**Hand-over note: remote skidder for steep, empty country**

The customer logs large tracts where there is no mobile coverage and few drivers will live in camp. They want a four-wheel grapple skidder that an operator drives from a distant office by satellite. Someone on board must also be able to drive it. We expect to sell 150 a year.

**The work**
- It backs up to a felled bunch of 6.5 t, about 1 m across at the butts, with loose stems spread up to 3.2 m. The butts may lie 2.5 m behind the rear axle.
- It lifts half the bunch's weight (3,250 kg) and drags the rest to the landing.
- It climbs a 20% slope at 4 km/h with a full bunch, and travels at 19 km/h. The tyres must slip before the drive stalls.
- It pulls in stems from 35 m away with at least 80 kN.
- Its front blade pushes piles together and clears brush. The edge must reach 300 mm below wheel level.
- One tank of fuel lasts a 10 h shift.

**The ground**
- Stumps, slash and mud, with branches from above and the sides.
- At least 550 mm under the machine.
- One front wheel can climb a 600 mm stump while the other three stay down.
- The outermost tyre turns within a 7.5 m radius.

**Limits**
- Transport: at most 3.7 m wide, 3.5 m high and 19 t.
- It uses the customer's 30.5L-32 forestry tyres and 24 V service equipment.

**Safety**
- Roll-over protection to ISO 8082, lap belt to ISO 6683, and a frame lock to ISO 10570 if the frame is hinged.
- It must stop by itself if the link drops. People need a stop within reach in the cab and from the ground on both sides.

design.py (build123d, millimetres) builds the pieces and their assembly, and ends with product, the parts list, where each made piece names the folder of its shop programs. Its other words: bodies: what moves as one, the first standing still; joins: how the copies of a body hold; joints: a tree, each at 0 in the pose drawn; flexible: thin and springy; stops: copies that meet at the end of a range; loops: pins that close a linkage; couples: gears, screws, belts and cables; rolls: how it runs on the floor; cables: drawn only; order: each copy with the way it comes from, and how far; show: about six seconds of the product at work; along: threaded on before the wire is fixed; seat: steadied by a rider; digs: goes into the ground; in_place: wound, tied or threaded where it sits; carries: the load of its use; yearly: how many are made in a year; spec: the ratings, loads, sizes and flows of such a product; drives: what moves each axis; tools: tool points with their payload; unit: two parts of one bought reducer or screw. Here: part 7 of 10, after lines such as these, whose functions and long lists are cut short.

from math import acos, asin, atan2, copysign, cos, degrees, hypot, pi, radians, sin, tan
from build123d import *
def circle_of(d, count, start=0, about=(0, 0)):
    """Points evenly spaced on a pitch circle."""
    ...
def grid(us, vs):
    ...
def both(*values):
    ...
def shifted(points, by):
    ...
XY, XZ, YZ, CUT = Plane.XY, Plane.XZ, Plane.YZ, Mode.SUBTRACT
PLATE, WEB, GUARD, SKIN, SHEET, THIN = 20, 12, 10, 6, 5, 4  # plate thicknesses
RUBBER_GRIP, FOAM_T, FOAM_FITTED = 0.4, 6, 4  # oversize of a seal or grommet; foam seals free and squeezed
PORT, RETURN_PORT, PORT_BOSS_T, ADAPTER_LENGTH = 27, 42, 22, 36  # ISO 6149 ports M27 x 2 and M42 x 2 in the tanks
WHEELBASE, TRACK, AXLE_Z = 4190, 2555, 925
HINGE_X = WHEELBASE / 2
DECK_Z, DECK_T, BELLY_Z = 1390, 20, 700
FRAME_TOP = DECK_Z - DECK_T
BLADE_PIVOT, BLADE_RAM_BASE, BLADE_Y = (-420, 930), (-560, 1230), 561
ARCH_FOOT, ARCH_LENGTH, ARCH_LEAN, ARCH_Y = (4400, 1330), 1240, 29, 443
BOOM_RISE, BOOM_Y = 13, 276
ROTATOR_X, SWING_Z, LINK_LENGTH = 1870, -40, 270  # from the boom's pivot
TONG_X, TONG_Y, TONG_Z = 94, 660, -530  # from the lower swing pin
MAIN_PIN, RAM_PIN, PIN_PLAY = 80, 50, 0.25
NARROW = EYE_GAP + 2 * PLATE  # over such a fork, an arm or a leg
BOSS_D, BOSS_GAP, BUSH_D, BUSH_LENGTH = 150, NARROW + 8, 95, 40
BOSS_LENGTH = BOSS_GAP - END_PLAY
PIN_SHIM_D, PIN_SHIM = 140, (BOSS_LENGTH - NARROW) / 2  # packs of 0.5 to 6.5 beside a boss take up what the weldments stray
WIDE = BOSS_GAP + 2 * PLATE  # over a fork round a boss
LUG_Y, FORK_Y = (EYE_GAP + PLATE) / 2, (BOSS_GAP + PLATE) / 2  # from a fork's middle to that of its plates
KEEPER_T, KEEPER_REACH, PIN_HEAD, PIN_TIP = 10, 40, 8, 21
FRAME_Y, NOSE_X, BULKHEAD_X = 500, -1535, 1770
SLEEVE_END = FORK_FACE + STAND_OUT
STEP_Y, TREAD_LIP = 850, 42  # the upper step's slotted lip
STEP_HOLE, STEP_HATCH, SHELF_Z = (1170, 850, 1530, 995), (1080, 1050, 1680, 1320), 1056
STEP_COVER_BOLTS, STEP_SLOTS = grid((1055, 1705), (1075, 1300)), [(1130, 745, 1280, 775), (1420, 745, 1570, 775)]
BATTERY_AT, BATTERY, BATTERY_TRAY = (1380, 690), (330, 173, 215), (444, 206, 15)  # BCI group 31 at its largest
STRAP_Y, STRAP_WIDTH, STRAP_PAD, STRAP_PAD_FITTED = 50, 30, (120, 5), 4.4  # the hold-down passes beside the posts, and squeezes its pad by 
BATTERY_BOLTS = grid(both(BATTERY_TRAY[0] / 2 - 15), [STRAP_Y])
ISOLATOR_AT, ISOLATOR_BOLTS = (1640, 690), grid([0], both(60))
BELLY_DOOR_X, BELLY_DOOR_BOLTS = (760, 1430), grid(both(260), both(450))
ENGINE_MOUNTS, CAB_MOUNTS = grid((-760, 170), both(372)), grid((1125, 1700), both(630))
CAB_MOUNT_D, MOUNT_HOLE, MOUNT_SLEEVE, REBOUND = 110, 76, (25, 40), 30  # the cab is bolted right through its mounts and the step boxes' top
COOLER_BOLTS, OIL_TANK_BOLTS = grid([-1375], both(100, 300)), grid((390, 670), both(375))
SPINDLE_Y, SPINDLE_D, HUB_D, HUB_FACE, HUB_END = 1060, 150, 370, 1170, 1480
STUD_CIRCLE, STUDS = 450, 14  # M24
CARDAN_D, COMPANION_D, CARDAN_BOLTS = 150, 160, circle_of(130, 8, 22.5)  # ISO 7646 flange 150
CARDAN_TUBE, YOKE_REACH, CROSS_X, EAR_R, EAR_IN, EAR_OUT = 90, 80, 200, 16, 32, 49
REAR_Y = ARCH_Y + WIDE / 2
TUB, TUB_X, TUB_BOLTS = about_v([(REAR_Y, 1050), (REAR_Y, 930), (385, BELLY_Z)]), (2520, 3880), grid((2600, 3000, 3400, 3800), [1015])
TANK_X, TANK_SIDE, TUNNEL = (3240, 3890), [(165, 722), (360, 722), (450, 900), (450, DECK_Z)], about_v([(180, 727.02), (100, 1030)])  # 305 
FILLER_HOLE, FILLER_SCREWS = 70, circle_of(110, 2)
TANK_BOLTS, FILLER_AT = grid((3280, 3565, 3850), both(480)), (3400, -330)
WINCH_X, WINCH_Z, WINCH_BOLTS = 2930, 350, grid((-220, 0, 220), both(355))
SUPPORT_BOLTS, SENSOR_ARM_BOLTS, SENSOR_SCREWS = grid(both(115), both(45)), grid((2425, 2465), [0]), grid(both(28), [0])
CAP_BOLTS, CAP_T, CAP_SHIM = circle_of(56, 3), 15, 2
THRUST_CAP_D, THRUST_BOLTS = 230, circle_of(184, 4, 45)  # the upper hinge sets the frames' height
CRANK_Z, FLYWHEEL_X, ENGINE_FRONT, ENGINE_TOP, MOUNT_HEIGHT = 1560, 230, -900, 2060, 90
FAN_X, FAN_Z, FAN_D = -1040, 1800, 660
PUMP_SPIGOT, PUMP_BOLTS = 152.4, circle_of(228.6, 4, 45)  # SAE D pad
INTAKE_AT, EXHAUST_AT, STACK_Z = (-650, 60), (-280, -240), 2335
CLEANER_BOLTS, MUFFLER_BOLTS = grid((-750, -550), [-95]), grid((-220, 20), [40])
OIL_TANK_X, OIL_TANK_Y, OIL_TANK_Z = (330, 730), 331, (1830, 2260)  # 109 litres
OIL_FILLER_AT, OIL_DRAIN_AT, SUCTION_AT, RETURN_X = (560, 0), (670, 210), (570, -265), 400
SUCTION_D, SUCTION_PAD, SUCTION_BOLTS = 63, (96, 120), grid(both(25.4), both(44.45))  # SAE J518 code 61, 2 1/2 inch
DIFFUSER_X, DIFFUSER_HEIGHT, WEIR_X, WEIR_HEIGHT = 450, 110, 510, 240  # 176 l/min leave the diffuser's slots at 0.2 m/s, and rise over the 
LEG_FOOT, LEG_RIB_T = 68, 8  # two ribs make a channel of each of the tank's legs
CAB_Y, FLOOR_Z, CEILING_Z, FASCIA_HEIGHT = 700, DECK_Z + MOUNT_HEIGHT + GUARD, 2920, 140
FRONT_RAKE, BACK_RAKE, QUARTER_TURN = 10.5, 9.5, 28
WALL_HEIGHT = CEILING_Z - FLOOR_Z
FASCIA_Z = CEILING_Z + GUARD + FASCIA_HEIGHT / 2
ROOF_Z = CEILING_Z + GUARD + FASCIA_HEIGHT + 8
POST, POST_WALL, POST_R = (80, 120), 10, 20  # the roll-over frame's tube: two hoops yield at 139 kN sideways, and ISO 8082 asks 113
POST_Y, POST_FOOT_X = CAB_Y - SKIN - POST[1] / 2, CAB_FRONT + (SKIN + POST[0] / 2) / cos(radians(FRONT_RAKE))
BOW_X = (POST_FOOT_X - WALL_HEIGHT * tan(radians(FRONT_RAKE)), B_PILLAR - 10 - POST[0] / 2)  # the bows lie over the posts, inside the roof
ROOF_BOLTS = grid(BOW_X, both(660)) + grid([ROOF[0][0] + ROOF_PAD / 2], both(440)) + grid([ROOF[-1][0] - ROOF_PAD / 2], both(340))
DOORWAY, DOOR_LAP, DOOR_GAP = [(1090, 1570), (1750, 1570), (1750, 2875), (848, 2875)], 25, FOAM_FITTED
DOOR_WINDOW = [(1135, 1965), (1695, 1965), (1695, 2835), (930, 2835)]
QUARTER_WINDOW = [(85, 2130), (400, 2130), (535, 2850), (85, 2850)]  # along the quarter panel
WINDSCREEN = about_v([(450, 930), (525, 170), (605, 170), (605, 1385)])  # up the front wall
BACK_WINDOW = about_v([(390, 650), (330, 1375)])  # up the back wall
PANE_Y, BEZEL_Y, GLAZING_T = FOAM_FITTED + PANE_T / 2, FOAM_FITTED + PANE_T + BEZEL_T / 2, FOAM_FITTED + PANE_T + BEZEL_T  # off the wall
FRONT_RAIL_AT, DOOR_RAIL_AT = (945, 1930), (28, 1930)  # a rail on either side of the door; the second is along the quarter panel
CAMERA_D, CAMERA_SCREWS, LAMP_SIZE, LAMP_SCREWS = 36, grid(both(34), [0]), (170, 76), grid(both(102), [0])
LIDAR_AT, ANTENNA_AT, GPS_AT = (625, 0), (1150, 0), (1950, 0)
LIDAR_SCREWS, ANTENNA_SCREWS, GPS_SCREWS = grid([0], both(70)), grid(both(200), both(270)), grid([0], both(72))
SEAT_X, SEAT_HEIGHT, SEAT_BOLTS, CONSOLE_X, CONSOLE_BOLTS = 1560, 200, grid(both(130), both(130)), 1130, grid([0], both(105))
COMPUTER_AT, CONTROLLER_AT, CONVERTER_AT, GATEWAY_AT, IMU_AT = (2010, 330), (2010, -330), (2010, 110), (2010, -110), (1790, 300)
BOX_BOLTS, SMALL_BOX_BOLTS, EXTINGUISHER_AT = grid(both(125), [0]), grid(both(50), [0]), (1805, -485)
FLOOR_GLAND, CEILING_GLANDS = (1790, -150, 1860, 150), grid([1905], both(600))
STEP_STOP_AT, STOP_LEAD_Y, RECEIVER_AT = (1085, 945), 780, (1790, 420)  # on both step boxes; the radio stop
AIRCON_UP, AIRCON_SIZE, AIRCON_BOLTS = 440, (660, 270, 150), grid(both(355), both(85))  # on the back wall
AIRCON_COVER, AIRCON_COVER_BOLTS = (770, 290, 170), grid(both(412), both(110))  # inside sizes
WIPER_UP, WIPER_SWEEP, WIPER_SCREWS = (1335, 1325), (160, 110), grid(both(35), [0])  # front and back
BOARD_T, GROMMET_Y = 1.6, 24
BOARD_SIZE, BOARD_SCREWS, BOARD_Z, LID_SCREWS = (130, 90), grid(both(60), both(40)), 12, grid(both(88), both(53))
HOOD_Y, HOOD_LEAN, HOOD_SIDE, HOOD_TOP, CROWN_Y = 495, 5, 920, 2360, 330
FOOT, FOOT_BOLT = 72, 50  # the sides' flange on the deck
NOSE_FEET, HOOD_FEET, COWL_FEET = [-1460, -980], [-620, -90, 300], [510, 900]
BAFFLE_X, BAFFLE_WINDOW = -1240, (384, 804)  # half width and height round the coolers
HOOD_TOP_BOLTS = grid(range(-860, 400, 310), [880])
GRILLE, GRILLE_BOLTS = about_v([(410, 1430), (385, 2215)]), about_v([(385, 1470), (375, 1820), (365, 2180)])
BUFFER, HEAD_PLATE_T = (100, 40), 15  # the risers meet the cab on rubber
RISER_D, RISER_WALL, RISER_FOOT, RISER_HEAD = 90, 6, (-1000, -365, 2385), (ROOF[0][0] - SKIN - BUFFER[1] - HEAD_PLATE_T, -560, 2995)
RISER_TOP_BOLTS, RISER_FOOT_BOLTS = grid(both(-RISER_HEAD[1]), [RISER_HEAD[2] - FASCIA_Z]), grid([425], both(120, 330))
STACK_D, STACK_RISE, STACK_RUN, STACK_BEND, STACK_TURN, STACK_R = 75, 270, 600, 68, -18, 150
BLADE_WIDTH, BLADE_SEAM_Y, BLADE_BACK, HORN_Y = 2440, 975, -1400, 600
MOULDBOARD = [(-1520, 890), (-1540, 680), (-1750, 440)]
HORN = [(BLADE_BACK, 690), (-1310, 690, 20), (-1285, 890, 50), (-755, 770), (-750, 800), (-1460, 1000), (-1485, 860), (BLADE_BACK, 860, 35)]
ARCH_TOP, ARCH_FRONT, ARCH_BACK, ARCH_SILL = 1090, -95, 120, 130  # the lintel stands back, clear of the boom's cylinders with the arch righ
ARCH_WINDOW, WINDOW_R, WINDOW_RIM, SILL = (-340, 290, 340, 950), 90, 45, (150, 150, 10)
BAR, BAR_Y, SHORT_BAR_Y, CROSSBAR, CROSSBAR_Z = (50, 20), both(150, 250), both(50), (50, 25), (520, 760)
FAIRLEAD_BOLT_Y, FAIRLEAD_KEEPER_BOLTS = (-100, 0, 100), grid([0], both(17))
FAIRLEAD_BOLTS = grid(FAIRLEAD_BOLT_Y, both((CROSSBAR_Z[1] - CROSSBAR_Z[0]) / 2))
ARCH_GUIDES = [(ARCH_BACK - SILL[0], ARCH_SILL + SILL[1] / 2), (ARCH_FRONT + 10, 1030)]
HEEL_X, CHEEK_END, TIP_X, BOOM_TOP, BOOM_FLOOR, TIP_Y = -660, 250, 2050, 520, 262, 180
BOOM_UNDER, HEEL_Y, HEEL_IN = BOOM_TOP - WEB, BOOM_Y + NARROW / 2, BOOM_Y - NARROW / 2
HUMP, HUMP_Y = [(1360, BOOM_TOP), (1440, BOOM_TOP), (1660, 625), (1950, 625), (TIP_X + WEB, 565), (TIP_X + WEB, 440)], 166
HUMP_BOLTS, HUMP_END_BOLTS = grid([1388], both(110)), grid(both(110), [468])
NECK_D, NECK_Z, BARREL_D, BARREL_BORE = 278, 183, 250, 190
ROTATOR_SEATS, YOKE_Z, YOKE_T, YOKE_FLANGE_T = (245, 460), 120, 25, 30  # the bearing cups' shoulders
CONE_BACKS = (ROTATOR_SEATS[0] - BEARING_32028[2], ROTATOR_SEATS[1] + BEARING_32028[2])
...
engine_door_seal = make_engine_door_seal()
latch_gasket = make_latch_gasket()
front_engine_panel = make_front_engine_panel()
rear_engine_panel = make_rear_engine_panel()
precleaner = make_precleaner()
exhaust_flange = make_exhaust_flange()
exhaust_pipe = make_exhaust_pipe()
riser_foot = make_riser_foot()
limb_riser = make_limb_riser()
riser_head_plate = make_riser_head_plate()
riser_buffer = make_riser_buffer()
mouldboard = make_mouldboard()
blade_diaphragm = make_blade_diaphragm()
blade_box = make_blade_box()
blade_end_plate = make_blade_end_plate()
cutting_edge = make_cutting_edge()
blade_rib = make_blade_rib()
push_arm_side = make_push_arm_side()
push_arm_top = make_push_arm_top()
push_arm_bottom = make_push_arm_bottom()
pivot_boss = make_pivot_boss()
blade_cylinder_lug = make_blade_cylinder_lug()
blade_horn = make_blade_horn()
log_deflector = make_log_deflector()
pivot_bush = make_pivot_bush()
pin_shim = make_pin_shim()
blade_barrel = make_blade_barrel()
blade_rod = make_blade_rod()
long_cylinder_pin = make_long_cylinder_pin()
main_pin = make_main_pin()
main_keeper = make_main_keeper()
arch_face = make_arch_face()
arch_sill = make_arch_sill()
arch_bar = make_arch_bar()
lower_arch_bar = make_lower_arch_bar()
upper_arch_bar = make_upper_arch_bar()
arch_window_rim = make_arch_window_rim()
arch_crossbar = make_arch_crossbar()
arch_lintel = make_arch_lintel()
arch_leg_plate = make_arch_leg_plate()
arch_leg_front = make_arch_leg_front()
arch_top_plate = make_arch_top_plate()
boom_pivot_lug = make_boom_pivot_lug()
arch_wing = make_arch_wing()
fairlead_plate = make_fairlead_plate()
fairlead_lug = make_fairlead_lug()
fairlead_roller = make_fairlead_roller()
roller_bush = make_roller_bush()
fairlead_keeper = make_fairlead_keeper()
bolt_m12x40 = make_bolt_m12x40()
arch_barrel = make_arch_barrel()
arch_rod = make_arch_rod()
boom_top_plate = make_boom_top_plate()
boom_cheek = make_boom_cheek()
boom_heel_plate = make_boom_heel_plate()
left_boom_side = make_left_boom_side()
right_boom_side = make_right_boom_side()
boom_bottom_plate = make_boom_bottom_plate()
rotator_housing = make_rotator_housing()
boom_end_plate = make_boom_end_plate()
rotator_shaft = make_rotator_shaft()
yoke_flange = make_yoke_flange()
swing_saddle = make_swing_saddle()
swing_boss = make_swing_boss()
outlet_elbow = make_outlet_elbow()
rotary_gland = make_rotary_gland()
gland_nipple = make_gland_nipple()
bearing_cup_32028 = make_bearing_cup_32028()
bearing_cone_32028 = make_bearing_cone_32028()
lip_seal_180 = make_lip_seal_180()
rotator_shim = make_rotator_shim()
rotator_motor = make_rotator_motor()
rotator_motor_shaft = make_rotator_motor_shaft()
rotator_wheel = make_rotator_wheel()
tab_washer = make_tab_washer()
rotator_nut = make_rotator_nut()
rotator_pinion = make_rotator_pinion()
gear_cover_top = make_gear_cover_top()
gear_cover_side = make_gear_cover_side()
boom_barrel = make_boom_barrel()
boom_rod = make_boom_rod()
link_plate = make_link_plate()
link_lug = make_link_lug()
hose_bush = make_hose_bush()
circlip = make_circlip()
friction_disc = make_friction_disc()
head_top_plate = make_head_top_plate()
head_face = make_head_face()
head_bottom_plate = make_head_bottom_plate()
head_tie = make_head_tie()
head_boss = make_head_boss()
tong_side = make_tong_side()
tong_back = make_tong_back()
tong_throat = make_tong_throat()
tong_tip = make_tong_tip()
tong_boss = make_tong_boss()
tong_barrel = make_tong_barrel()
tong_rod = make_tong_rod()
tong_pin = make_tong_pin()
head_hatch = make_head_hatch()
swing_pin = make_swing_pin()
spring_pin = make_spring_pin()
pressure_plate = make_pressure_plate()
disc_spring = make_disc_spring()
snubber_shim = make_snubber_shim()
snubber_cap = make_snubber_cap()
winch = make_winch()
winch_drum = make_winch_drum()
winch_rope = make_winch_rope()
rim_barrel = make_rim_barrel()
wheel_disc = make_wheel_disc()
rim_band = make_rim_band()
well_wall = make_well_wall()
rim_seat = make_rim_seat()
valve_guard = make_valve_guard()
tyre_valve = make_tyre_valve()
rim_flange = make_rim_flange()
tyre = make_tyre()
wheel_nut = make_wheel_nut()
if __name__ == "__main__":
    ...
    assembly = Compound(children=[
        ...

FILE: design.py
        *[place * small_keeper for place in keepers(STEER_BASE_PINS, NARROW)],  # Small keeper
        *[place * bolt_m12x25 for place in keeper_bolts(STEER_BASE_PINS, NARROW, RAM_PIN)],  # Bolt M12x25
        *[place * hinge_sleeve for place in HINGE_HALVES],  # Hinge sleeve
        *[place * hinge_pin for place in HINGES],  # Hinge pin
        *[place * hinge_shim for place in within(HINGES, [Pos(0, 0, -SLEEVE_END)])],  # Hinge shim
        HINGES[0] * Pos(0, 0, -SLEEVE_END - CAP_T) * hinge_cap,  # Hinge cap-1
        *[place * bolt_m16x40 for place in within(HINGES[0], on(XY, CAP_BOLTS, -SLEEVE_END - CAP_T, -1))],  # Bolt M16x40
        HINGES[1] * Pos(0, 0, -SLEEVE_END) * height_shim,  # Height shim-1
        HINGES[1] * Pos(0, 0, -SLEEVE_END - PLATE) * thrust_cap,  # Thrust cap-1
        *[place * bolt_m16x50 for place in within(HINGES[1], on(XY, CAP_BOLTS + THRUST_BOLTS, -SLEEVE_END - PLATE, -1))],  # Bolt M16x50
        *[place * flange_yoke for place in CROSSES],  # Flange yoke
        *[place * cardan_cross for place in CROSSES],  # Cardan cross
        CROSSES[0] * Rot(180, 0, 90) * slip_sleeve,  # Slip sleeve-1
        CROSSES[1] * Rot(180, 0, 90) * slip_spline,  # Slip spline-1
        *[place * bolt_m12x30 for place in within(CROSSES, on(XY, CARDAN_BOLTS, 12 - YOKE_REACH))],  # Bolt M12x30
        *[place * cylinder_pin for place in STEER_EYE_PINS],  # Cylinder pin
        *[place * small_keeper for place in keepers(STEER_EYE_PINS, NARROW)],  # Small keeper
        *[place * bolt_m12x25 for place in keeper_bolts(STEER_EYE_PINS, NARROW, RAM_PIN)],  # Bolt M12x25
        HINGES[1] * Pos(0, 0, SLEEVE_END + 10) * angle_magnet,  # Angle magnet-1
        Pos(0, 0, DECK_Z) * angle_sensor_arm,  # Angle sensor arm-1
        *[place * bolt_m12x20 for place in on(XY, SENSOR_ARM_BOLTS, DECK_Z + SKIN)],  # Bolt M12x20
        Pos(HINGE_X, 0, DECK_Z + SKIN) * steering_angle_sensor,  # Steering angle sensor-1
        *[place * bolt_m6x12 for place in on(XY, shifted(SENSOR_SCREWS, (HINGE_X, 0)), DECK_Z + SKIN + 6)],  # Bolt M6x12
        Pos(0, 0, DECK_Z) * fuel_tank_lid,  # Fuel tank lid-1
        *[place * filler_boss for place in on(XY, [FILLER_AT], DECK_Z + SKIN)],  # Filler boss
        *[place * fuel_tank_side for place in [Pos(sum(TANK_X) / 2, 0, 0) * Rot(0, 0, turn) for turn in (0, 180)]],  # Fuel tank side
        Pos(sum(TANK_X) / 2, 0, 0) * fuel_tank_tunnel,  # Fuel tank tunnel-1
        *[place * port_boss for place in FUEL_BOSSES],  # Port boss
        *[place * hose_adapter for place in within(FUEL_BOSSES[:2], [Pos(0, 0, PORT_BOSS_T)])],  # Hose adapter
        *[place * port_plug for place in within(FUEL_BOSSES[2:], [Pos(0, 0, PORT_BOSS_T)])],  # Port plug
        *[place * fuel_tank_end for place in on(XY, grid((TANK_X[0], TANK_X[1] - THIN), [0]))],  # Fuel tank end
        *[place * bolt_m12x20 for place in on(XY, TANK_BOLTS, DECK_Z + SKIN)],  # Bolt M12x20
        *[place * fuel_filler for place in on(XY, [FILLER_AT], DECK_Z + SKIN + WEB)],  # Fuel filler
        *[place * bolt_m6x16 for place in on(XY, shifted(FILLER_SCREWS, FILLER_AT), DECK_Z + SKIN + WEB + 6)],  # Bolt M6x16
        Pos(TUB_X[0], 0, 0) * rear_belly_pan,  # Rear belly pan-1
        *[place * bolt_m16x30 for place in pair(*on(XZ, TUB_BOLTS, REAR_Y + GUARD))],  # Bolt M16x30
        *[place * rubber_mount for place in on(XY, ENGINE_MOUNTS, DECK_Z)],  # Rubber mount
        Location() * engine,  # Engine-1
        *[place * fan for place in on(YZ, [(0, FAN_Z)], FAN_X)],  # Fan
        *[place * pump_stack for place in on(YZ, [(0, CRANK_Z)], FLYWHEEL_X)],  # Pump stack
        *[place * bolt_m20x50 for place in on(YZ, shifted(PUMP_BOLTS, (0, CRANK_Z)), FLYWHEEL_X + 25)],  # Bolt M20x50
        Pos(0, 0, ENGINE_TOP) * air_cleaner,  # Air cleaner-1
        Pos(0, 0, ENGINE_TOP) * muffler,  # Muffler-1

        *[place * bolt_m10x25 for place in on(XY, CLEANER_BOLTS + MUFFLER_BOLTS, ENGINE_TOP + 10)],  # Bolt M10x25
        *[place * bolt_m16x80 for place in on(XY, ENGINE_MOUNTS, DECK_Z + MOUNT_HEIGHT + 20)],  # Bolt M16x80
        Pos(0, 0, DECK_Z) * cooler_pack,  # Cooler pack-1
        *[place * bolt_m12x25 for place in on(XY, COOLER_BOLTS, DECK_Z + 10)],  # Bolt M12x25
        Location() * oil_tank_floor,  # Oil tank floor-1
        *[place * return_boss for place in RETURNS],  # Return boss
        *[place * return_adapter for place in within(RETURNS, [Pos(0, 0, PORT_BOSS_T)])],  # Return adapter
        Location() * oil_diffuser,  # Oil diffuser-1
        Pos(WEIR_X, 0, OIL_TANK_Z[0] + THIN) * oil_weir,  # Oil weir-1
        OIL_DRAIN * port_boss,  # Port boss-5
        OIL_DRAIN * Pos(0, 0, PORT_BOSS_T) * port_plug,  # Port plug-3
        SUCTION * suction_pad,  # Suction pad-1
        SUCTION * Pos(0, 0, WEB) * suction_valve,  # Suction valve-1
        *[place * bolt_m12x20 for place in within(SUCTION, on(XY, SUCTION_BOLTS, WEB + 10))],  # Bolt M12x20
        Location() * oil_tank_top,  # Oil tank top-1
        *[place * filler_boss for place in on(XY, [OIL_FILLER_AT], OIL_TANK_Z[1])],  # Filler boss
        *[place * oil_tank_leg for place in OIL_TANK_LEGS],  # Oil tank leg
        *[place * oil_tank_rib for place in within(OIL_TANK_LEGS, on(XY, grid(both((OIL_TANK_X[1] - OIL_TANK_X[0] - LEG_RIB_T) / 2), [0])))],  # Oil tank rib
        *[place * bolt_m12x20 for place in on(XY, OIL_TANK_BOLTS, DECK_Z + SHEET)],  # Bolt M12x20
        *[place * oil_filler for place in on(XY, [OIL_FILLER_AT], OIL_TANK_Z[1] + WEB)],  # Oil filler
        *[place * bolt_m6x16 for place in on(XY, shifted(FILLER_SCREWS, OIL_FILLER_AT), OIL_TANK_Z[1] + WEB + 6)],  # Bolt M6x16
        *[place * battery for place in BATTERIES],  # Battery
        *[place * battery_strap for place in BATTERIES],  # Battery strap
        *[place * strap_pad for place in within(BATTERIES, [Pos(0, STRAP_Y, BATTERY[2] + STRAP_PAD_FITTED - STRAP_PAD[1])])],  # Strap pad
        *[place * bolt_m8x20 for place in within(BATTERIES, on(XY, BATTERY_BOLTS, BATTERY_TRAY[2] + SKIN))],  # Bolt M8x20
        Pos(*ISOLATOR_AT, SHELF_Z) * battery_isolator,  # Battery isolator-1
        *[place * bolt_m8x16 for place in on(XY, shifted(ISOLATOR_BOLTS, ISOLATOR_AT), SHELF_Z + 8)],  # Bolt M8x16
        *[place * step_box_cover for place in across(STEP_Y + THIN / 2)],  # Step box cover
        *[place * bolt_m8x12 for place in pair(*on(XZ, STEP_COVER_BOLTS, STEP_Y + THIN))],  # Bolt M8x12
        *[place * belly_door for place in on(XY, grid(BELLY_DOOR_X, [0]), BELLY_Z - GUARD)],  # Belly door
        *[place * bolt_m16x30 for place in on(XY, [(door + x, y) for door in BELLY_DOOR_X for x, y in BELLY_DOOR_BOLTS], BELLY_Z - GUARD, -1)],  # Bolt M16x30
        Pos(0, 0, FLOOR_Z - GUARD) * cab_floor,  # Cab floor-1
        *[place * front_post for place in pair(Pos((POST_FOOT_X + BOW_X[0]) / 2, -POST_Y, FLOOR_Z + WALL_HEIGHT / 2) * Rot(0, -FRONT_RAKE, 0))],  # Front post
        *[place * rear_post for place in pair(Pos(BOW_X[1], -POST_Y, FLOOR_Z + WALL_HEIGHT / 2))],  # Rear post
        Location() * left_cab_side,  # Left cab side-1
        Location() * right_cab_side,  # Right cab side-1
        FRONT_WALL * cab_front_wall,  # Cab front wall-1
        BACK_WALL * cab_back_wall,  # Cab back wall-1
        Pos(0, 0, CEILING_Z) * cab_ceiling,  # Cab ceiling-1
        *[place * roof_bow for place in on(XY, grid(BOW_X, [0]), CEILING_Z + GUARD + POST[1] / 2)],  # Roof bow
        *[place * roof_side for place in pair(Pos(0, 0, FASCIA_Z), over=Rot(180, 0, 0))],  # Roof side
        BROW * roof_front,  # Roof front-1
        NAPE * roof_back,  # Roof back-1
        *[place * roof_pad for place in on(XY, ROOF_BOLTS, ROOF_Z - 8 - PLATE)],  # Roof pad
        *[place * buffer_doubler for place in within(BUFFERS, [Pos(0, 0, SKIN)])],  # Buffer doubler
        Pos(0, 0, ROOF_Z - 8) * roof_plate,  # Roof plate-1
        *[place * bolt_m12x25 for place in on(XY, ROOF_BOLTS, ROOF_Z)],  # Bolt M12x25
        *[place * cab_hinge_lug for place in pair(*within(DOOR_HINGES, [Pos(0, 0, z) for z in both(GUARD + 1.3)]), over=Rot(180, 0, 0))],  # Cab hinge lug
        *[place * handrail for place in pair(QUARTER * XZ.location * Pos(540, 2490) * Rot(0, 0, -10.7))],  # Handrail
        *[place * handrail for place in pair(XZ.location * Pos(*FRONT_RAIL_AT, CAB_Y) * Rot(0, 0, FRONT_RAKE), QUARTER * XZ.location * Pos(*DOOR_RAIL_AT))],  # Handrail
        Pos(*GATEWAY_AT, FLOOR_Z) * gateway_box,  # Gateway box-1
        Pos(*GATEWAY_AT, FLOOR_Z + BOARD_Z) * gateway_board,  # Gateway board-1
        *[place * screw_m3x8 for place in on(XY, shifted(BOARD_SCREWS, GATEWAY_AT), FLOOR_Z + BOARD_Z + BOARD_T)],  # Screw M3x8
        Pos(*GATEWAY_AT, FLOOR_Z + 55) * gateway_lid,  # Gateway lid-1
        *[place * screw_m4x12 for place in on(XY, shifted(LID_SCREWS, GATEWAY_AT), FLOOR_Z + 58)],  # Screw M4x12
        Pos(sum(FLOOR_GLAND[::2]) / 2, 0, FLOOR_Z) * floor_grommet,  # Floor grommet-1
        *[place * grommet for place in on(XY, CEILING_GLANDS, CEILING_Z, -1)],  # Grommet
        Pos(*COMPUTER_AT, FLOOR_Z) * computer,  # Computer-1
        Pos(*CONTROLLER_AT, FLOOR_Z) * machine_controller,  # Machine controller-1
        Pos(*CONVERTER_AT, FLOOR_Z) * converter,  # Converter-1
        *[place * bolt_m8x16 for place in on(XY, [p for at in (COMPUTER_AT, CONTROLLER_AT, CONVERTER_AT, GATEWAY_AT) for p in shifted(BOX_BOLTS, at)], FLOOR_Z + 6)],  # Bolt M8x16
        Pos(*IMU_AT, FLOOR_Z) * inertial_sensor,  # Inertial sensor-1
        Pos(*EXTINGUISHER_AT, FLOOR_Z) * extinguisher,  # Extinguisher-1
        *[place * bolt_m6x16 for place in on(XY, shifted(SMALL_BOX_BOLTS, IMU_AT) + shifted(GPS_SCREWS, EXTINGUISHER_AT), FLOOR_Z + 6)],  # Bolt M6x16
        Pos(SEAT_X, 0, FLOOR_Z) * seat_base,  # Seat base-1
        SEAT * seat,  # Seat-1
        Pos(CONSOLE_X, 0, FLOOR_Z) * console,  # Console-1
        *[place * bolt_m10x20 for place in on(XY, shifted(SEAT_BOLTS, (SEAT_X, 0)) + shifted(CONSOLE_BOLTS, (CONSOLE_X, 0)), FLOOR_Z + 10)],  # Bolt M10x20
        STOPS[0] * stop_station,  # Stop station-1
        STOPS[0] * stop_button,  # Stop button-1
        STOPS[1] * stop_station,  # Stop station-2
        STOPS[1] * stop_button,  # Stop button-2
        STOPS[2] * stop_station,  # Stop station-3
        STOPS[2] * stop_button,  # Stop button-3
        *[place * bolt_m6x12 for place in within(STOPS[0], on(XY, SMALL_BOX_BOLTS, 6))],  # Bolt M6x12
        *[place * bolt_m6x12 for place in within(STOPS[1:], on(XY, SMALL_BOX_BOLTS, 6))],  # Bolt M6x12
        Pos(*RECEIVER_AT, FLOOR_Z) * stop_receiver,  # Stop receiver-1
        *[place * bolt_m6x16 for place in on(XY, shifted(SMALL_BOX_BOLTS, RECEIVER_AT), FLOOR_Z + 6)],  # Bolt M6x16
        AIRCON * air_conditioner,  # Air conditioner-1
        *[place * bolt_m8x12 for place in within(AIRCON, on(XY, AIRCON_BOLTS, 6) + on(XY, AIRCON_COVER_BOLTS, THIN))],  # Bolt M8x12
        AIRCON * aircon_cover,  # Aircon cover-1
        AIRCON * Pos(0, AIRCON_COVER[1] / 2) * aircon_lid,  # Aircon lid-1
        FRONT_WALL * Pos(0, -FOAM_T / 2, 0) * windscreen_gasket,  # Windscreen gasket-1
        BACK_WALL * Pos(0, -FOAM_T / 2, 0) * back_gasket,  # Back gasket-1
        *[place * quarter_gasket for place in pair(QUARTER * Pos(0, -FOAM_T / 2, 0))],  # Quarter gasket
        *[place * pane_spacer for place in within(FRONT_WALL, on(XZ, pane_bolts(WINDSCREEN))) + within(BACK_WALL, on(XZ, pane_bolts(BACK_WINDOW))) + pair(*within(QUARTER, on(XZ, pane_bolts(QUARTER_WINDOW))))],  # Pane spacer
        FRONT_WALL * Pos(0, -PANE_Y, 0) * windscreen,  # Windscreen-1
        FRONT_WALL * Pos(0, -BEZEL_Y, 0) * windscreen_bezel,  # Windscreen bezel-1
        *[place * bolt_m6x25 for place in within(FRONT_WALL, on(XZ, pane_bolts(WINDSCREEN), GLAZING_T))],  # Bolt M6x25
        BACK_WALL * Pos(0, -PANE_Y, 0) * back_pane,  # Back pane-1
        BACK_WALL * Pos(0, -BEZEL_Y, 0) * back_bezel,  # Back bezel-1
        *[place * bolt_m6x25 for place in within(BACK_WALL, on(XZ, pane_bolts(BACK_WINDOW), GLAZING_T))],  # Bolt M6x25
        *[place * quarter_pane for place in pair(QUARTER * Pos(0, -PANE_Y, 0))],  # Quarter pane
        *[place * quarter_bezel for place in pair(QUARTER * Pos(0, -BEZEL_Y, 0))],  # Quarter bezel
        *[place * bolt_m6x25 for place in pair(*within(QUARTER, on(XZ, pane_bolts(QUARTER_WINDOW), GLAZING_T)))],  # Bolt M6x25
        *[place * wiper_motor for place in WIPERS],  # Wiper motor
        *[place * bolt_m6x25 for place in within(WIPERS, on(XY, WIPER_SCREWS))],  # Bolt M6x25
        *[place * wiper_arm for place in [at * Rot(0, 0, -sweep / 2) for at, sweep in zip(WIPERS, WIPER_SWEEP)]],  # Wiper arm
        *[place * camera for place in CAMERAS],  # Camera
        *[place * bolt_m6x12 for place in within(CAMERAS, on(XY, CAMERA_SCREWS, 6))],  # Bolt M6x12
        *[place * work_lamp for place in LAMPS],  # Work lamp
        *[place * beacon for place in within(NAPE, on(XZ, [(0, 0)]))],  # Beacon
        *[place * bolt_m6x12 for place in within(LAMPS + within(NAPE, on(XZ, [(0, 0)])), on(XY, LAMP_SCREWS, 6))],  # Bolt M6x12
        Pos(*LIDAR_AT, CEILING_Z) * lidar,  # Lidar-1
        *[place * bolt_m6x16 for place in on(XY, shifted(LIDAR_SCREWS, LIDAR_AT), CEILING_Z - 6, -1)],  # Bolt M6x16
        Pos(*ANTENNA_AT, ROOF_Z) * satellite_antenna,  # Satellite antenna-1
        Pos(*GPS_AT, ROOF_Z) * gps_receiver,  # GPS receiver-1
        *[place * bolt_m6x12 for place in on(XY, shifted(ANTENNA_SCREWS, ANTENNA_AT) + shifted(GPS_SCREWS, GPS_AT), ROOF_Z + 6)],  # Bolt M6x12
        *[place * cab_mount for place in on(XY, CAB_MOUNTS, DECK_Z)],  # Cab mount
        *[place * rebound_cushion for place in on(XY, CAB_MOUNTS, FRAME_TOP)],  # Rebound cushion
        *[place * mount_washer for place in on(XY, CAB_MOUNTS, FRAME_TOP - REBOUND)],  # Mount washer
        *[place * bolt_m24x200 for place in on(XY, CAB_MOUNTS, FLOOR_Z)],  # Bolt M24x200
        *[place * lock_nut_m24 for place in on(XY, CAB_MOUNTS, FRAME_TOP - REBOUND - WEB, -1)],  # Lock nut M24
        pair(DOOR * Pos(0, SKIN / 2, 0))[0] * door,  # Door-1
        *[place * door_hinge_lug for place in pair(*DOOR_HINGES, over=Rot(180, 0, 0))[0:2]],  # Door hinge lug
        pair(DOOR * Pos(0, SKIN + FOAM_T / 2, 0))[0] * door_seal,  # Door seal-1
        *[place * bolt_m12x50 for place in pair(*within(DOOR_HINGES, [Pos(0, 0, 1.5 * GUARD + 1.3)]))[0:2]],  # Bolt M12x50
        *[place * lock_nut_m12 for place in pair(*within(DOOR_HINGES, [Pos(0, 0, -1.5 * GUARD - 1.3) * Rot(180, 0, 0)]))[0:2]],  # Lock nut M12
        LATCHES[0] * latch_body,  # Latch body-1
        LATCHES[0] * latch_handle,  # Latch handle-1
        LATCHES[0] * latch_tongue,  # Latch tongue-1
        *[place * bolt_m6x12 for place in within(LATCHES[0], on(XY, circle_of(76, 2, 90), 6))],  # Bolt M6x12
        pair(DOOR * Pos(0, -FOAM_T / 2, 0))[0] * door_gasket,  # Door gasket-1
        *[place * pane_spacer for place in pair(*within(DOOR, on(XZ, pane_bolts(DOOR_WINDOW))))[0:8]],  # Pane spacer
        pair(DOOR * Pos(0, -PANE_Y, 0))[0] * door_pane,  # Door pane-1
        pair(DOOR * Pos(0, -BEZEL_Y, 0))[0] * door_screen,  # Door screen-1
        *[place * bolt_m6x25 for place in pair(*within(DOOR, on(XZ, pane_bolts(DOOR_WINDOW), GLAZING_T)))[0:8]],  # Bolt M6x25
        pair(DOOR * Pos(0, SKIN / 2, 0))[1] * door,  # Door-2
        *[place * door_hinge_lug for place in pair(*DOOR_HINGES, over=Rot(180, 0, 0))[2:4]],  # Door hinge lug
        pair(DOOR * Pos(0, SKIN + FOAM_T / 2, 0))[1] * door_seal,  # Door seal-2
        *[place * bolt_m12x50 for place in pair(*within(DOOR_HINGES, [Pos(0, 0, 1.5 * GUARD + 1.3)]))[2:4]],  # Bolt M12x50
        *[place * lock_nut_m12 for place in pair(*within(DOOR_HINGES, [Pos(0, 0, -1.5 * GUARD - 1.3) * Rot(180, 0, 0)]))[2:4]],  # Lock nut M12
        LATCHES[1] * latch_body,  # Latch body-2
        LATCHES[1] * latch_handle,  # Latch handle-2
        LATCHES[1] * latch_tongue,  # Latch tongue-2
        *[place * bolt_m6x12 for place in within(LATCHES[1], on(XY, circle_of(76, 2, 90), 6))],  # Bolt M6x12
        pair(DOOR * Pos(0, -FOAM_T / 2, 0))[1] * door_gasket,  # Door gasket-2
        *[place * pane_spacer for place in pair(*within(DOOR, on(XZ, pane_bolts(DOOR_WINDOW))))[8:16]],  # Pane spacer
        pair(DOOR * Pos(0, -PANE_Y, 0))[1] * door_pane,  # Door pane-2
        pair(DOOR * Pos(0, -BEZEL_Y, 0))[1] * door_screen,  # Door screen-2
        *[place * bolt_m6x25 for place in pair(*within(DOOR, on(XZ, pane_bolts(DOOR_WINDOW), GLAZING_T)))[8:16]],  # Bolt M6x25
        HOOD * left_cowl,  # Left cowl-1
        Pos(0, HOOD_Y, DECK_Z) * right_cowl,  # Right cowl-1
        *[place * bolt_m12x20 for place in on(XY, grid(COWL_FEET, both(HOOD_Y - FOOT_BOLT)), DECK_Z + SHEET)],  # Bolt M12x20
        Pos(NOSE_X, 0, 0) * nose_front,  # Nose front-1
        *[place * weld_nut_m10 for place in on(YZ, GRILLE_BOLTS, NOSE_X + SKIN)],  # Weld nut M10
        HOOD * left_nose_side,  # Left nose side-1
        Pos(0, HOOD_Y, DECK_Z) * right_nose_side,  # Right nose side-1
        NOSE_TOP * nose_top,  # Nose top-1
        Pos(BAFFLE_X, 0, DECK_Z) * cooler_baffle,  # Cooler baffle-1
        *[place * weld_nut_m12 for place in within(NOSE_TOP, on(XY, RISER_FOOT_BOLTS, 0, -1))],  # Weld nut M12
        *[place * bolt_m12x20 for place in on(XY, grid(NOSE_FEET, both(HOOD_Y - FOOT_BOLT)), DECK_Z + SHEET)],  # Bolt M12x20
        Pos(NOSE_X - SKIN, 0, 0) * grille,  # Grille-1
        *[place * bolt_m10x20 for place in on(YZ, GRILLE_BOLTS, NOSE_X - SKIN, -1)],  # Bolt M10x20
        HOOD * left_hood_frame,  # Left hood frame-1
        *[place * weld_nut_m10 for place in HOOD_NUTS],  # Weld nut M10
        Pos(0, HOOD_Y, DECK_Z) * right_hood_frame,  # Right hood frame-1
        *[place * weld_nut_m10 for place in pair(*HOOD_NUTS)[len(HOOD_NUTS):]],  # Weld nut M10
        *[place * bolt_m12x20 for place in on(XY, grid(HOOD_FEET, both(HOOD_Y - FOOT_BOLT)), DECK_Z + SHEET)],  # Bolt M12x20
        Location() * hood_top,  # Hood top-1
        *[place * bolt_m10x20 for place in pair(*within(HOOD, on(HOOD_FACE, HOOD_TOP_BOLTS, SHEET)))],  # Bolt M10x20
        *[place * front_engine_door for place in pair(BAYS[0] * Pos(0, -DOOR_GAP - SKIN / 2, 0))],  # Front engine door
        *[place * rear_engine_door for place in pair(BAYS[1] * Pos(0, -DOOR_GAP - SKIN / 2, 0))],  # Rear engine door
        *[place * hood_hinge_lug for place in pair(*within(BAY_HINGES, [Pos(0, 0, z) for z in both(GUARD + 1.3)]), over=Rot(180, 0, 0))],  # Hood hinge lug
        *[place * engine_door_lug for place in pair(*BAY_HINGES, over=Rot(180, 0, 0))],  # Engine door lug
        *[place * engine_door_seal for place in pair(*within(BAYS, [Pos(0, FOAM_T / 2 - DOOR_GAP, 0)]))],  # Engine door seal
        *[place * bolt_m12x50 for place in pair(*within(BAY_HINGES, [Pos(0, 0, 1.5 * GUARD + 1.3)]))],  # Bolt M12x50
        *[place * lock_nut_m12 for place in pair(*within(BAY_HINGES, [Pos(0, 0, -1.5 * GUARD - 1.3) * Rot(180, 0, 0)]))],  # Lock nut M12
        *[place * latch_gasket for place in BAY_LATCHES],  # Latch gasket
        *[place * latch_body for place in BAY_LATCHES],  # Latch body
        *[place * latch_handle for place in BAY_LATCHES],  # Latch handle
        *[place * latch_tongue for place in BAY_LATCHES],  # Latch tongue
        *[place * bolt_m6x12 for place in within(BAY_LATCHES, on(XY, circle_of(76, 2, 90), 6))],  # Bolt M6x12
        *[place * front_engine_panel for place in pair(BAYS[0] * Pos(0, -THIN / 2, 0))],  # Front engine panel
        *[place * rear_engine_panel for place in pair(BAYS[1] * Pos(0, -THIN / 2, 0))],  # Rear engine panel
        *[place * bolt_m10x20 for place in pair(*within(HOOD, on(HOOD_FACE, HOOD_PANEL_BOLTS, THIN)))],  # Bolt M10x20
        Pos(*INTAKE_AT, HOOD_TOP + 10) * precleaner,  # Precleaner-1
        Pos(*EXHAUST_AT, STACK_Z) * exhaust_flange,  # Exhaust flange-1
        Pos(*EXHAUST_AT, STACK_Z + SKIN) * Rot(0, 0, STACK_TURN - 90) * exhaust_pipe,  # Exhaust pipe-1
        *[place * bolt_m10x20 for place in on(XY, circle_of(116, 2, 90, EXHAUST_AT), STACK_Z + SKIN)],  # Bolt M10x20
        Location() * riser_foot,  # Riser foot-1
        *[place * limb_riser for place in pair(Plane(Vector(RISER_FOOT) + RISER / 2, RISER.cross(Vector(1, 0, 0)).cross(RISER), RISER).location)],  # Limb riser
        *[place * riser_head_plate for place in within(BUFFERS, [Pos(0, 0, -BUFFER[1])])],  # Riser head plate
        *[place * riser_buffer for place in BUFFERS],  # Riser buffer
        *[place * bolt_m16x30 for place in within(BUFFERS, [Pos(0, 0, SKIN + GUARD)])],  # Bolt M16x30
        *[place * bolt_m12x30 for place in within(NOSE_TOP, on(XY, RISER_FOOT_BOLTS, 8 + GUARD))],  # Bolt M12x30
        BLADE * mouldboard,  # Mouldboard-1
        *[place * blade_diaphragm for place in within(BLADE, across(BLADE_Y - LUG_Y, BLADE_Y + LUG_Y))],  # Blade diaphragm
        BLADE * blade_box,  # Blade box-1
        *[place * blade_end_plate for place in within(BLADE, across((BLADE_WIDTH - WEB) / 2))],  # Blade end plate
        BLADE * along(MOULDBOARD[2], MOULDBOARD[1]) * cutting_edge,  # Cutting edge-1
        *[place * blade_rib for place in within(BLADE, across(BLADE_SEAM_Y))],  # Blade rib
        *[place * push_arm_side for place in within(BLADE, across(BLADE_Y - (NARROW - WEB) / 2))],  # Push arm side
        *[place * push_arm_top for place in within(BLADE, across(BLADE_Y))],  # Push arm top
        *[place * push_arm_bottom for place in within(BLADE, across(BLADE_Y))],  # Push arm bottom
        *[place * push_arm_side for place in within(BLADE, across(BLADE_Y + (NARROW - WEB) / 2))],  # Push arm side
        *[place * pivot_boss for place in BLADE_PINS],  # Pivot boss
        *[place * blade_cylinder_lug for place in within(BLADE, across(BLADE_Y - LUG_Y, BLADE_Y + LUG_Y))],  # Blade cylinder lug
        *[place * blade_horn for place in within(BLADE, across(HORN_Y))],  # Blade horn
        *[place * log_deflector for place in within(within(BLADE, across(HORN_Y)), [along(HORN[5], HORN[4])])],  # Log deflector
        *[place * pivot_bush for place in within(BLADE_PINS, BUSHES)],  # Pivot bush
        *[place * grease_nipple for place in nipples(BLADE_PINS, BOSS_D / 2)],  # Grease nipple
        *[place * blade_barrel for place in [ends[0] for ends in BLADE_RAMS]],  # Blade barrel
        *[place * blade_rod for place in [ends[1] for ends in BLADE_RAMS]],  # Blade rod
        *[place * long_cylinder_pin for place in BLADE_BASE_PINS],  # Long cylinder pin
        *[place * small_keeper for place in keepers(BLADE_BASE_PINS, WIDE)],  # Small keeper
        *[place * bolt_m12x25 for place in keeper_bolts(BLADE_BASE_PINS, WIDE, RAM_PIN)],  # Bolt M12x25
        *[place * pin_shim for place in pin_shims(BLADE_PINS)],  # Pin shim
        *[place * main_pin for place in BLADE_PINS],  # Main pin
        *[place * main_keeper for place in keepers(BLADE_PINS, WIDE)],  # Main keeper
        *[place * bolt_m12x25 for place in keeper_bolts(BLADE_PINS, WIDE, MAIN_PIN)],  # Bolt M12x25
        *[place * cylinder_pin for place in BLADE_EYE_PINS],  # Cylinder pin
        *[place * small_keeper for place in keepers(BLADE_EYE_PINS, NARROW)],  # Small keeper
        *[place * bolt_m12x25 for place in keeper_bolts(BLADE_EYE_PINS, NARROW, RAM_PIN)],  # Bolt M12x25
        ARCH * Pos(ARCH_BACK, 0, 0) * arch_face,  # Arch face-1
        ARCH * Pos(ARCH_BACK - SILL[0] / 2, 0, ARCH_SILL + SILL[1] / 2) * arch_sill,  # Arch sill-1
        *[place * arch_bar for place in within(ARCH, on(XY, grid([ARCH_BACK - BAR[0] / 2], BAR_Y), ARCH_SILL + SILL[1]))],  # Arch bar
        *[place * lower_arch_bar for place in within(ARCH, on(XY, grid([ARCH_BACK - BAR[0] / 2], SHORT_BAR_Y), ARCH_SILL + SILL[1]))],  # Lower arch bar
        *[place * upper_arch_bar for place in within(ARCH, on(XY, grid([ARCH_BACK - BAR[0] / 2], SHORT_BAR_Y), CROSSBAR_Z[1] - CROSSBAR[1] / 2))],  # Upper arch bar
        ARCH * Pos(ARCH_BACK + PLATE, 0, 0) * arch_window_rim,  # Arch window rim-1
        *[place * arch_crossbar for place in [ARCH * Pos(ARCH_BACK - 1.5 * BAR[0], 0, z) for z in CROSSBAR_Z]],  # Arch crossbar
        ARCH * arch_lintel,  # Arch lintel-1
        *[place * arch_leg_plate for place in within(ARCH, across(ARCH_Y - LUG_Y))],  # Arch leg plate
        *[place * arch_leg_front for place in within(ARCH * Pos(ARCH_FRONT, 0, 0), across(ARCH_Y))],  # Arch leg front
        ARCH * Pos(0, 0, ARCH_TOP) * arch_top_plate,  # Arch top plate-1
        *[place * boom_pivot_lug for place in within(ARCH * Pos(0, 0, ARCH_LENGTH), across(BOOM_Y - FORK_Y, BOOM_Y + FORK_Y))],  # Boom pivot lug
        *[place * pin_collar for place in collars(BOOM_PINS)],  # Pin collar
        *[place * arch_wing for place in within(ARCH, across(ARCH_Y + LUG_Y))],  # Arch wing
        *[place * pivot_boss for place in FOOT_BOSSES],  # Pivot boss
        *[place * hose_guide for place in [ARCH * Pos(x, 0, z) * Rot(0, -90, 0) for x, z in ARCH_GUIDES]],  # Hose guide
        *[place * pivot_bush for place in within(FOOT_PINS, BUSHES)],  # Pivot bush

        *[place * grease_nipple for place in nipples(FOOT_BOSSES, BOSS_D / 2)],  # Grease nipple
        FAIRLEAD * fairlead_plate,  # Fairlead plate-1
        *[place * fairlead_lug for place in within(ROLLER_PAIRS, across(FORK_Y))],  # Fairlead lug
        *[place * fairlead_roller for place in ROLLERS],  # Fairlead roller
        *[place * roller_bush for place in within(ROLLERS, ROLLER_BUSHES)],  # Roller bush
        *[place * long_cylinder_pin for place in within(ROLLERS, [Rot(0, 0, 90)])],  # Long cylinder pin
        *[place * fairlead_keeper for place in ROLLER_KEEPERS],  # Fairlead keeper
        *[place * bolt_m12x25 for place in within(ROLLER_KEEPERS, on(XY, FAIRLEAD_KEEPER_BOLTS, KEEPER_T))],  # Bolt M12x25
        *[place * bolt_m12x40 for place in within(FAIRLEAD, on(XY, FAIRLEAD_BOLTS, -PLATE, -1))],  # Bolt M12x40
        *[place * pin_shim for place in pin_shims(FOOT_PINS)],  # Pin shim
        *[place * main_pin for place in FOOT_PINS],  # Main pin
        *[place * main_keeper for place in keepers(FOOT_PINS, WIDE)],  # Main keeper
        *[place * bolt_m12x25 for place in keeper_bolts(FOOT_PINS, WIDE, MAIN_PIN)],  # Bolt M12x25
        *[place * arch_barrel for place in [ends[0] for ends in ARCH_RAMS]],  # Arch barrel
        *[place * arch_rod for place in [ends[1] for ends in ARCH_RAMS]],  # Arch rod
        *[place * cylinder_pin for place in ARCH_BASE_PINS],  # Cylinder pin
        *[place * small_keeper for place in keepers(ARCH_BASE_PINS, NARROW)],  # Small keeper
        *[place * bolt_m12x25 for place in keeper_bolts(ARCH_BASE_PINS, NARROW, RAM_PIN)],  # Bolt M12x25
        *[place * cylinder_pin for place in ARCH_EYE_PINS],  # Cylinder pin
        *[place * small_keeper for place in keepers(ARCH_EYE_PINS, NARROW)],  # Small keeper
        *[place * bolt_m12x25 for place in keeper_bolts(ARCH_EYE_PINS, NARROW, RAM_PIN)],  # Bolt M12x25
        BOOM * Pos(0, 0, BOOM_UNDER) * boom_top_plate,  # Boom top plate-1
        *[place * boom_cheek for place in within(BOOM, across(BOOM_Y - LUG_Y, BOOM_Y + LUG_Y))],  # Boom cheek
        BOOM * boom_heel_plate,  # Boom heel plate-1
        BOOM * left_boom_side,  # Left boom side-1
        BOOM * right_boom_side,  # Right boom side-1
        BOOM * boom_bottom_plate,  # Boom bottom plate-1
        ROTATOR * rotator_housing,  # Rotator housing-1
        BOOM * Pos(TIP_X, 0, 0) * boom_end_plate,  # Boom end plate-1
        *[place * pivot_boss for place in BOOM_PINS],  # Pivot boss
        ROTATOR * rotator_shaft,  # Rotator shaft-1
        ROTATOR * Pos(0, 0, YOKE_Z) * yoke_flange,  # Yoke flange-1
        *[place * swing_saddle for place in within(ROTATOR * Pos(0, 0, SWING_Z), across(SADDLE_Y))],  # Swing saddle
        SWINGS[0] * swing_boss,  # Swing boss-1
        *[place * port_plug for place in within(ROTATOR, WAY_MOUTHS)],  # Port plug
        *[place * outlet_elbow for place in within(ROTATOR, OUTLETS)],  # Outlet elbow
        *[place * bolt_m20x50 for place in within(ROTATOR, on(XY, YOKE_BOLTS, YOKE_Z, -1))],  # Bolt M20x50
        *[place * pivot_bush for place in within(BOOM_PINS, BUSHES)],  # Pivot bush
        *[place * grease_nipple for place in nipples(BOOM_PINS, BOSS_D / 2)],  # Grease nipple
        ROTATOR * rotary_gland,  # Rotary gland-1
        *[place * gland_nipple for place in [ROTATOR * port.location for port in PORTS]],  # Gland nipple
        *[place * bearing_cup_32028 for place in ROTATOR_BEARINGS],  # Bearing cup 32028
        *[place * bearing_cone_32028 for place in ROTATOR_BEARINGS],  # Bearing cone 32028
        ROTATOR * Pos(0, 0, NECK_Z + 1) * lip_seal_180,  # Lip seal 180-1
        ROTATOR * Pos(0, 0, BOOM_TOP - SEAL_WIDTH) * lip_seal_180,  # Lip seal 180-2
        ROTATOR * Pos(0, 0, CONE_BACKS[1] - ROTATOR_SHIM) * rotator_shim,  # Rotator shim-1
        *[place * grease_nipple for place in within(ROTATOR, on(YZ, [(0, NECK_NIPPLE_Z)], -NECK_D / 2, -1)) + within(BOOM, on(XY, [HUMP_NIPPLE_AT], HUMP[2][1] + SKIN))],  # Grease nipple
        BOOM * Pos(DRIVER_X, 0, BOOM_TOP) * rotator_motor,  # Rotator motor-1
        DRIVER * rotator_motor_shaft,  # Rotator motor shaft-1
        *[place * bolt_m12x25 for place in within(BOOM, on(XY, shifted(DRIVER_BOLTS, (DRIVER_X, 0)), BOOM_TOP + 12))],  # Bolt M12x25
        ROTATOR * rotator_wheel,  # Rotator wheel-1
        ROTATOR * Pos(0, 0, TEETH_Z[1]) * tab_washer,  # Tab washer-1
        ROTATOR * Pos(0, 0, TEETH_Z[1] + TAB_WASHER_T) * rotator_nut,  # Rotator nut-1
        DRIVER * rotator_pinion,  # Rotator pinion-1
        DRIVER * Pos(0, 0, TEETH_Z[1]) * end_washer,  # End washer-3
        DRIVER * Pos(0, 0, TEETH_Z[1] + SHEET) * bolt_m12x20,  # Bolt M12x20-33
        BOOM * gear_cover_top,  # Gear cover top-1
        *[place * gear_cover_side for place in within(BOOM, across(HUMP_Y - SKIN / 2))],  # Gear cover side
        *[place * bolt_m12x20 for place in within(BOOM, on(XY, HUMP_BOLTS, BOOM_TOP + SKIN) + on(YZ, HUMP_END_BOLTS, TIP_X + WEB + SKIN))],  # Bolt M12x20
        *[place * boom_barrel for place in [ends[0] for ends in BOOM_RAMS]],  # Boom barrel
        *[place * boom_rod for place in [ends[1] for ends in BOOM_RAMS]],  # Boom rod
        *[place * plain_cylinder_pin for place in BOOM_BASE_PINS],  # Plain cylinder pin
        *[place * small_keeper for place in keepers(BOOM_BASE_PINS, NARROW)],  # Small keeper
        *[place * bolt_m12x25 for place in keeper_bolts(BOOM_BASE_PINS, NARROW, RAM_PIN)],  # Bolt M12x25
        *[place * pin_shim for place in pin_shims(BOOM_PINS)],  # Pin shim
        *[place * main_pin for place in BOOM_PINS],  # Main pin
        *[place * main_keeper for place in keepers(BOOM_PINS, WIDE)],  # Main keeper
        *[place * bolt_m12x25 for place in keeper_bolts(BOOM_PINS, WIDE, MAIN_PIN)],  # Bolt M12x25
        *[place * cylinder_pin for place in BOOM_EYE_PINS],  # Cylinder pin
        *[place * small_keeper for place in keepers(BOOM_EYE_PINS, NARROW)],  # Small keeper
        *[place * bolt_m12x25 for place in keeper_bolts(BOOM_EYE_PINS, NARROW, RAM_PIN)],  # Bolt M12x25
        LINK * Pos(0, 0, -LINK_LENGTH / 2) * link_plate,  # Link plate-1
        *[place * link_lug for place in LINK_LUGS],  # Link lug
        *[place * pivot_bush for place in within(within(SWINGS, EITHER_END), [Pos(0, 0, LINK_FACE)])],  # Pivot bush
        *[place * grease_nipple for place in nipples(LINK_LUGS, LINK_R)],  # Grease nipple
        *[place * friction_disc for place in within(SWINGS, [Pos(0, 0, BOSS_LENGTH / 2)]) + within(SWINGS, [Pos(0, 0, LINK_FACE)])],  # Friction disc
        *[place * pin_shim for place in within(SWINGS, [Pos(0, 0, -BOSS_LENGTH / 2 - PIN_SHIM)])],  # Pin shim
        *[place * hose_bush for place in HOSE_BUSHES],  # Hose bush
        *[place * circlip for place in within(HOSE_BUSHES, [Pos(0, 0, CIRCLIP_Z)])],  # Circlip
        HEAD * Pos(0, 0, -SADDLE_HEIGHT - YOKE_T) * head_top_plate,  # Head top plate-1
        *[place * head_face for place in within(HEAD, on(XY, grid(both(HEAD_IN + PLATE / 2), [0])))],  # Head face
        HEAD * Pos(0, 0, HEAD_FACE[0][1] - PLATE) * head_bottom_plate,  # Head bottom plate-1
        HEAD * Pos(0, 0, TONG_Z) * head_tie,  # Head tie-1
        *[place * pin_collar for place in TONG_PINS],  # Pin collar
        *[place * head_boss for place in within(TONG_PINS, EITHER_END)],  # Head boss
        *[place * pin_shim for place in within(within(TONG_PINS, EITHER_END), [Pos(0, 0, TONG_SHIM_X)])],  # Pin shim
        *[place * swing_saddle for place in within(HEAD * Rot(180, 0, 90), across(SADDLE_Y))],  # Swing saddle
        SWINGS[1] * swing_boss,  # Swing boss-2
        TONGS[0] * Pos(-FORK_Y, 0, 0) * tong_side,  # Tong side-1
        TONGS[0] * tong_back,  # Tong back-1
        TONGS[0] * tong_throat,  # Tong throat-1
        TONGS[0] * Pos(0, 4 - TONG_Y, -1501) * Rot(12, 0, 0) * tong_tip,  # Tong tip-1
        TONGS[0] * Pos(FORK_Y, 0, 0) * tong_side,  # Tong side-2
        TONGS[0] * YZ.location * tong_boss,  # Tong boss-1
        *[place * eye_boss for place in within(TONG_EYE_PINS[0], EITHER_END)],  # Eye boss
        *[place * pivot_bush for place in within(within(TONGS[0] * YZ.location, EITHER_END), [Pos(0, 0, TONG_BOSS / 2)])],  # Pivot bush
        *[place * grease_nipple for place in nipples(TONGS[0] * YZ.location, BOSS_D / 2)],  # Grease nipple
        TONGS[1] * Pos(-FORK_Y, 0, 0) * tong_side,  # Tong side-3
        TONGS[1] * tong_back,  # Tong back-2
        TONGS[1] * tong_throat,  # Tong throat-2
        TONGS[1] * Pos(0, 4 - TONG_Y, -1501) * Rot(12, 0, 0) * tong_tip,  # Tong tip-2
        TONGS[1] * Pos(FORK_Y, 0, 0) * tong_side,  # Tong side-4
        TONGS[1] * YZ.location * tong_boss,  # Tong boss-2
        *[place * eye_boss for place in within(TONG_EYE_PINS[1], EITHER_END)],  # Eye boss
        *[place * pivot_bush for place in within(within(TONGS[1] * YZ.location, EITHER_END), [Pos(0, 0, TONG_BOSS / 2)])],  # Pivot bush
        *[place * grease_nipple for place in nipples(TONGS[1] * YZ.location, BOSS_D / 2)],  # Grease nipple
        *[place * tong_barrel for place in [ends[0] for ends in TONG_RAMS]],  # Tong barrel
        *[place * tong_rod for place in [ends[1] for ends in TONG_RAMS]],  # Tong rod
        *[place * tong_pin for place in TONG_PINS],  # Tong pin
        *[place * main_keeper for place in keepers(TONG_PINS, HEAD_WIDTH)],  # Main keeper
        *[place * bolt_m12x25 for place in keeper_bolts(TONG_PINS, HEAD_WIDTH, MAIN_PIN)],  # Bolt M12x25
        *[place * long_cylinder_pin for place in TONG_EYE_PINS],  # Long cylinder pin
        *[place * small_keeper for place in keepers(TONG_EYE_PINS, WIDE)],  # Small keeper
        *[place * bolt_m12x25 for place in keeper_bolts(TONG_EYE_PINS, WIDE, RAM_PIN)],  # Bolt M12x25
        *[place * head_hatch for place in within(HEAD, on(XY, grid(both((HEAD_WIDTH + SKIN) / 2), [0])))],  # Head hatch
        *[place * bolt_m12x20 for place in within([HEAD, HEAD * Rot(0, 0, 180)], on(YZ, HATCH_BOLTS, HEAD_WIDTH / 2 + SKIN))],  # Bolt M12x20
        SWINGS[0] * swing_pin,  # Swing pin-1
        SWINGS[0] * YZ.location * spring_pin,  # Spring pin-1
        SWINGS[0] * Pos(0, 0, LINK_FACE + FRICTION_T) * pressure_plate,  # Pressure plate-1
        SWINGS[0] * Pos(0, 0, SNUBBER_END - SPRING_FITTED) * disc_spring,  # Disc spring-1
        SWINGS[0] * Pos(0, 0, SNUBBER_END - SNUBBER_SHIM) * snubber_shim,  # Snubber shim-1
        SWINGS[0] * Pos(0, 0, SNUBBER_END) * snubber_cap,  # Snubber cap-1
        *[place * bolt_m12x40 for place in within(SWINGS[0], on(XY, SNUBBER_BOLTS, SNUBBER_END + 20))],  # Bolt M12x40
        SWINGS[1] * swing_pin,  # Swing pin-2
        SWINGS[1] * YZ.location * spring_pin,  # Spring pin-2
        SWINGS[1] * Pos(0, 0, LINK_FACE + FRICTION_T) * pressure_plate,  # Pressure plate-2
        SWINGS[1] * Pos(0, 0, SNUBBER_END - SPRING_FITTED) * disc_spring,  # Disc spring-2
        SWINGS[1] * Pos(0, 0, SNUBBER_END - SNUBBER_SHIM) * snubber_shim,  # Snubber shim-2
        SWINGS[1] * Pos(0, 0, SNUBBER_END) * snubber_cap,  # Snubber cap-2
        *[place * bolt_m12x40 for place in within(SWINGS[1], on(XY, SNUBBER_BOLTS, SNUBBER_END + 20))],  # Bolt M12x40
        Pos(WINCH_X, 0, DECK_Z) * winch,  # Winch-1
        *[place * winch_drum for place in on(XZ, [(WINCH_X, DECK_Z + WINCH_Z)])],  # Winch drum
        *[place * winch_rope for place in on(XZ, [(WINCH_X, DECK_Z + WINCH_Z)])],  # Winch rope
        *[place * bolt_m20x45 for place in on(XY, shifted(WINCH_BOLTS, (WINCH_X, 0)), DECK_Z + 25)],  # Bolt M20x45
        HUBS[0] * rim_barrel,  # Rim barrel-1
        HUBS[0] * Pos(0, 0, HUB_FACE) * wheel_disc,  # Wheel disc-1
        HUBS[0] * rim_band,  # Rim band-1
        HUBS[0] * Pos(0, 0, WELL[1]) * well_wall,  # Well wall-1
        *[place * rim_seat for place in within(HUBS[0], BEAD_HEELS)],  # Rim seat
        HUBS[0] * Pos(*TYRE_VALVE_AT, WELL[1] + RIM_T) * valve_guard,  # Valve guard-1
        HUBS[0] * Pos(*TYRE_VALVE_AT, WELL[1]) * tyre_valve,  # Tyre valve-1
        *[place * rim_flange for place in within(HUBS[0], RIM_FLANGES)],  # Rim flange
        Pos((HUBS[0] * Pos(0, 0, TRACK / 2)).position) * tyre,  # Tyre-1
        *[place * wheel_nut for place in within(HUBS[0], on(XY, circle_of(STUD_CIRCLE, STUDS), HUB_FACE + PLATE))],  # Wheel nut
        HUBS[1] * rim_barrel,  # Rim barrel-2
        HUBS[1] * Pos(0, 0, HUB_FACE) * wheel_disc,  # Wheel disc-2
        HUBS[1] * rim_band,  # Rim band-2
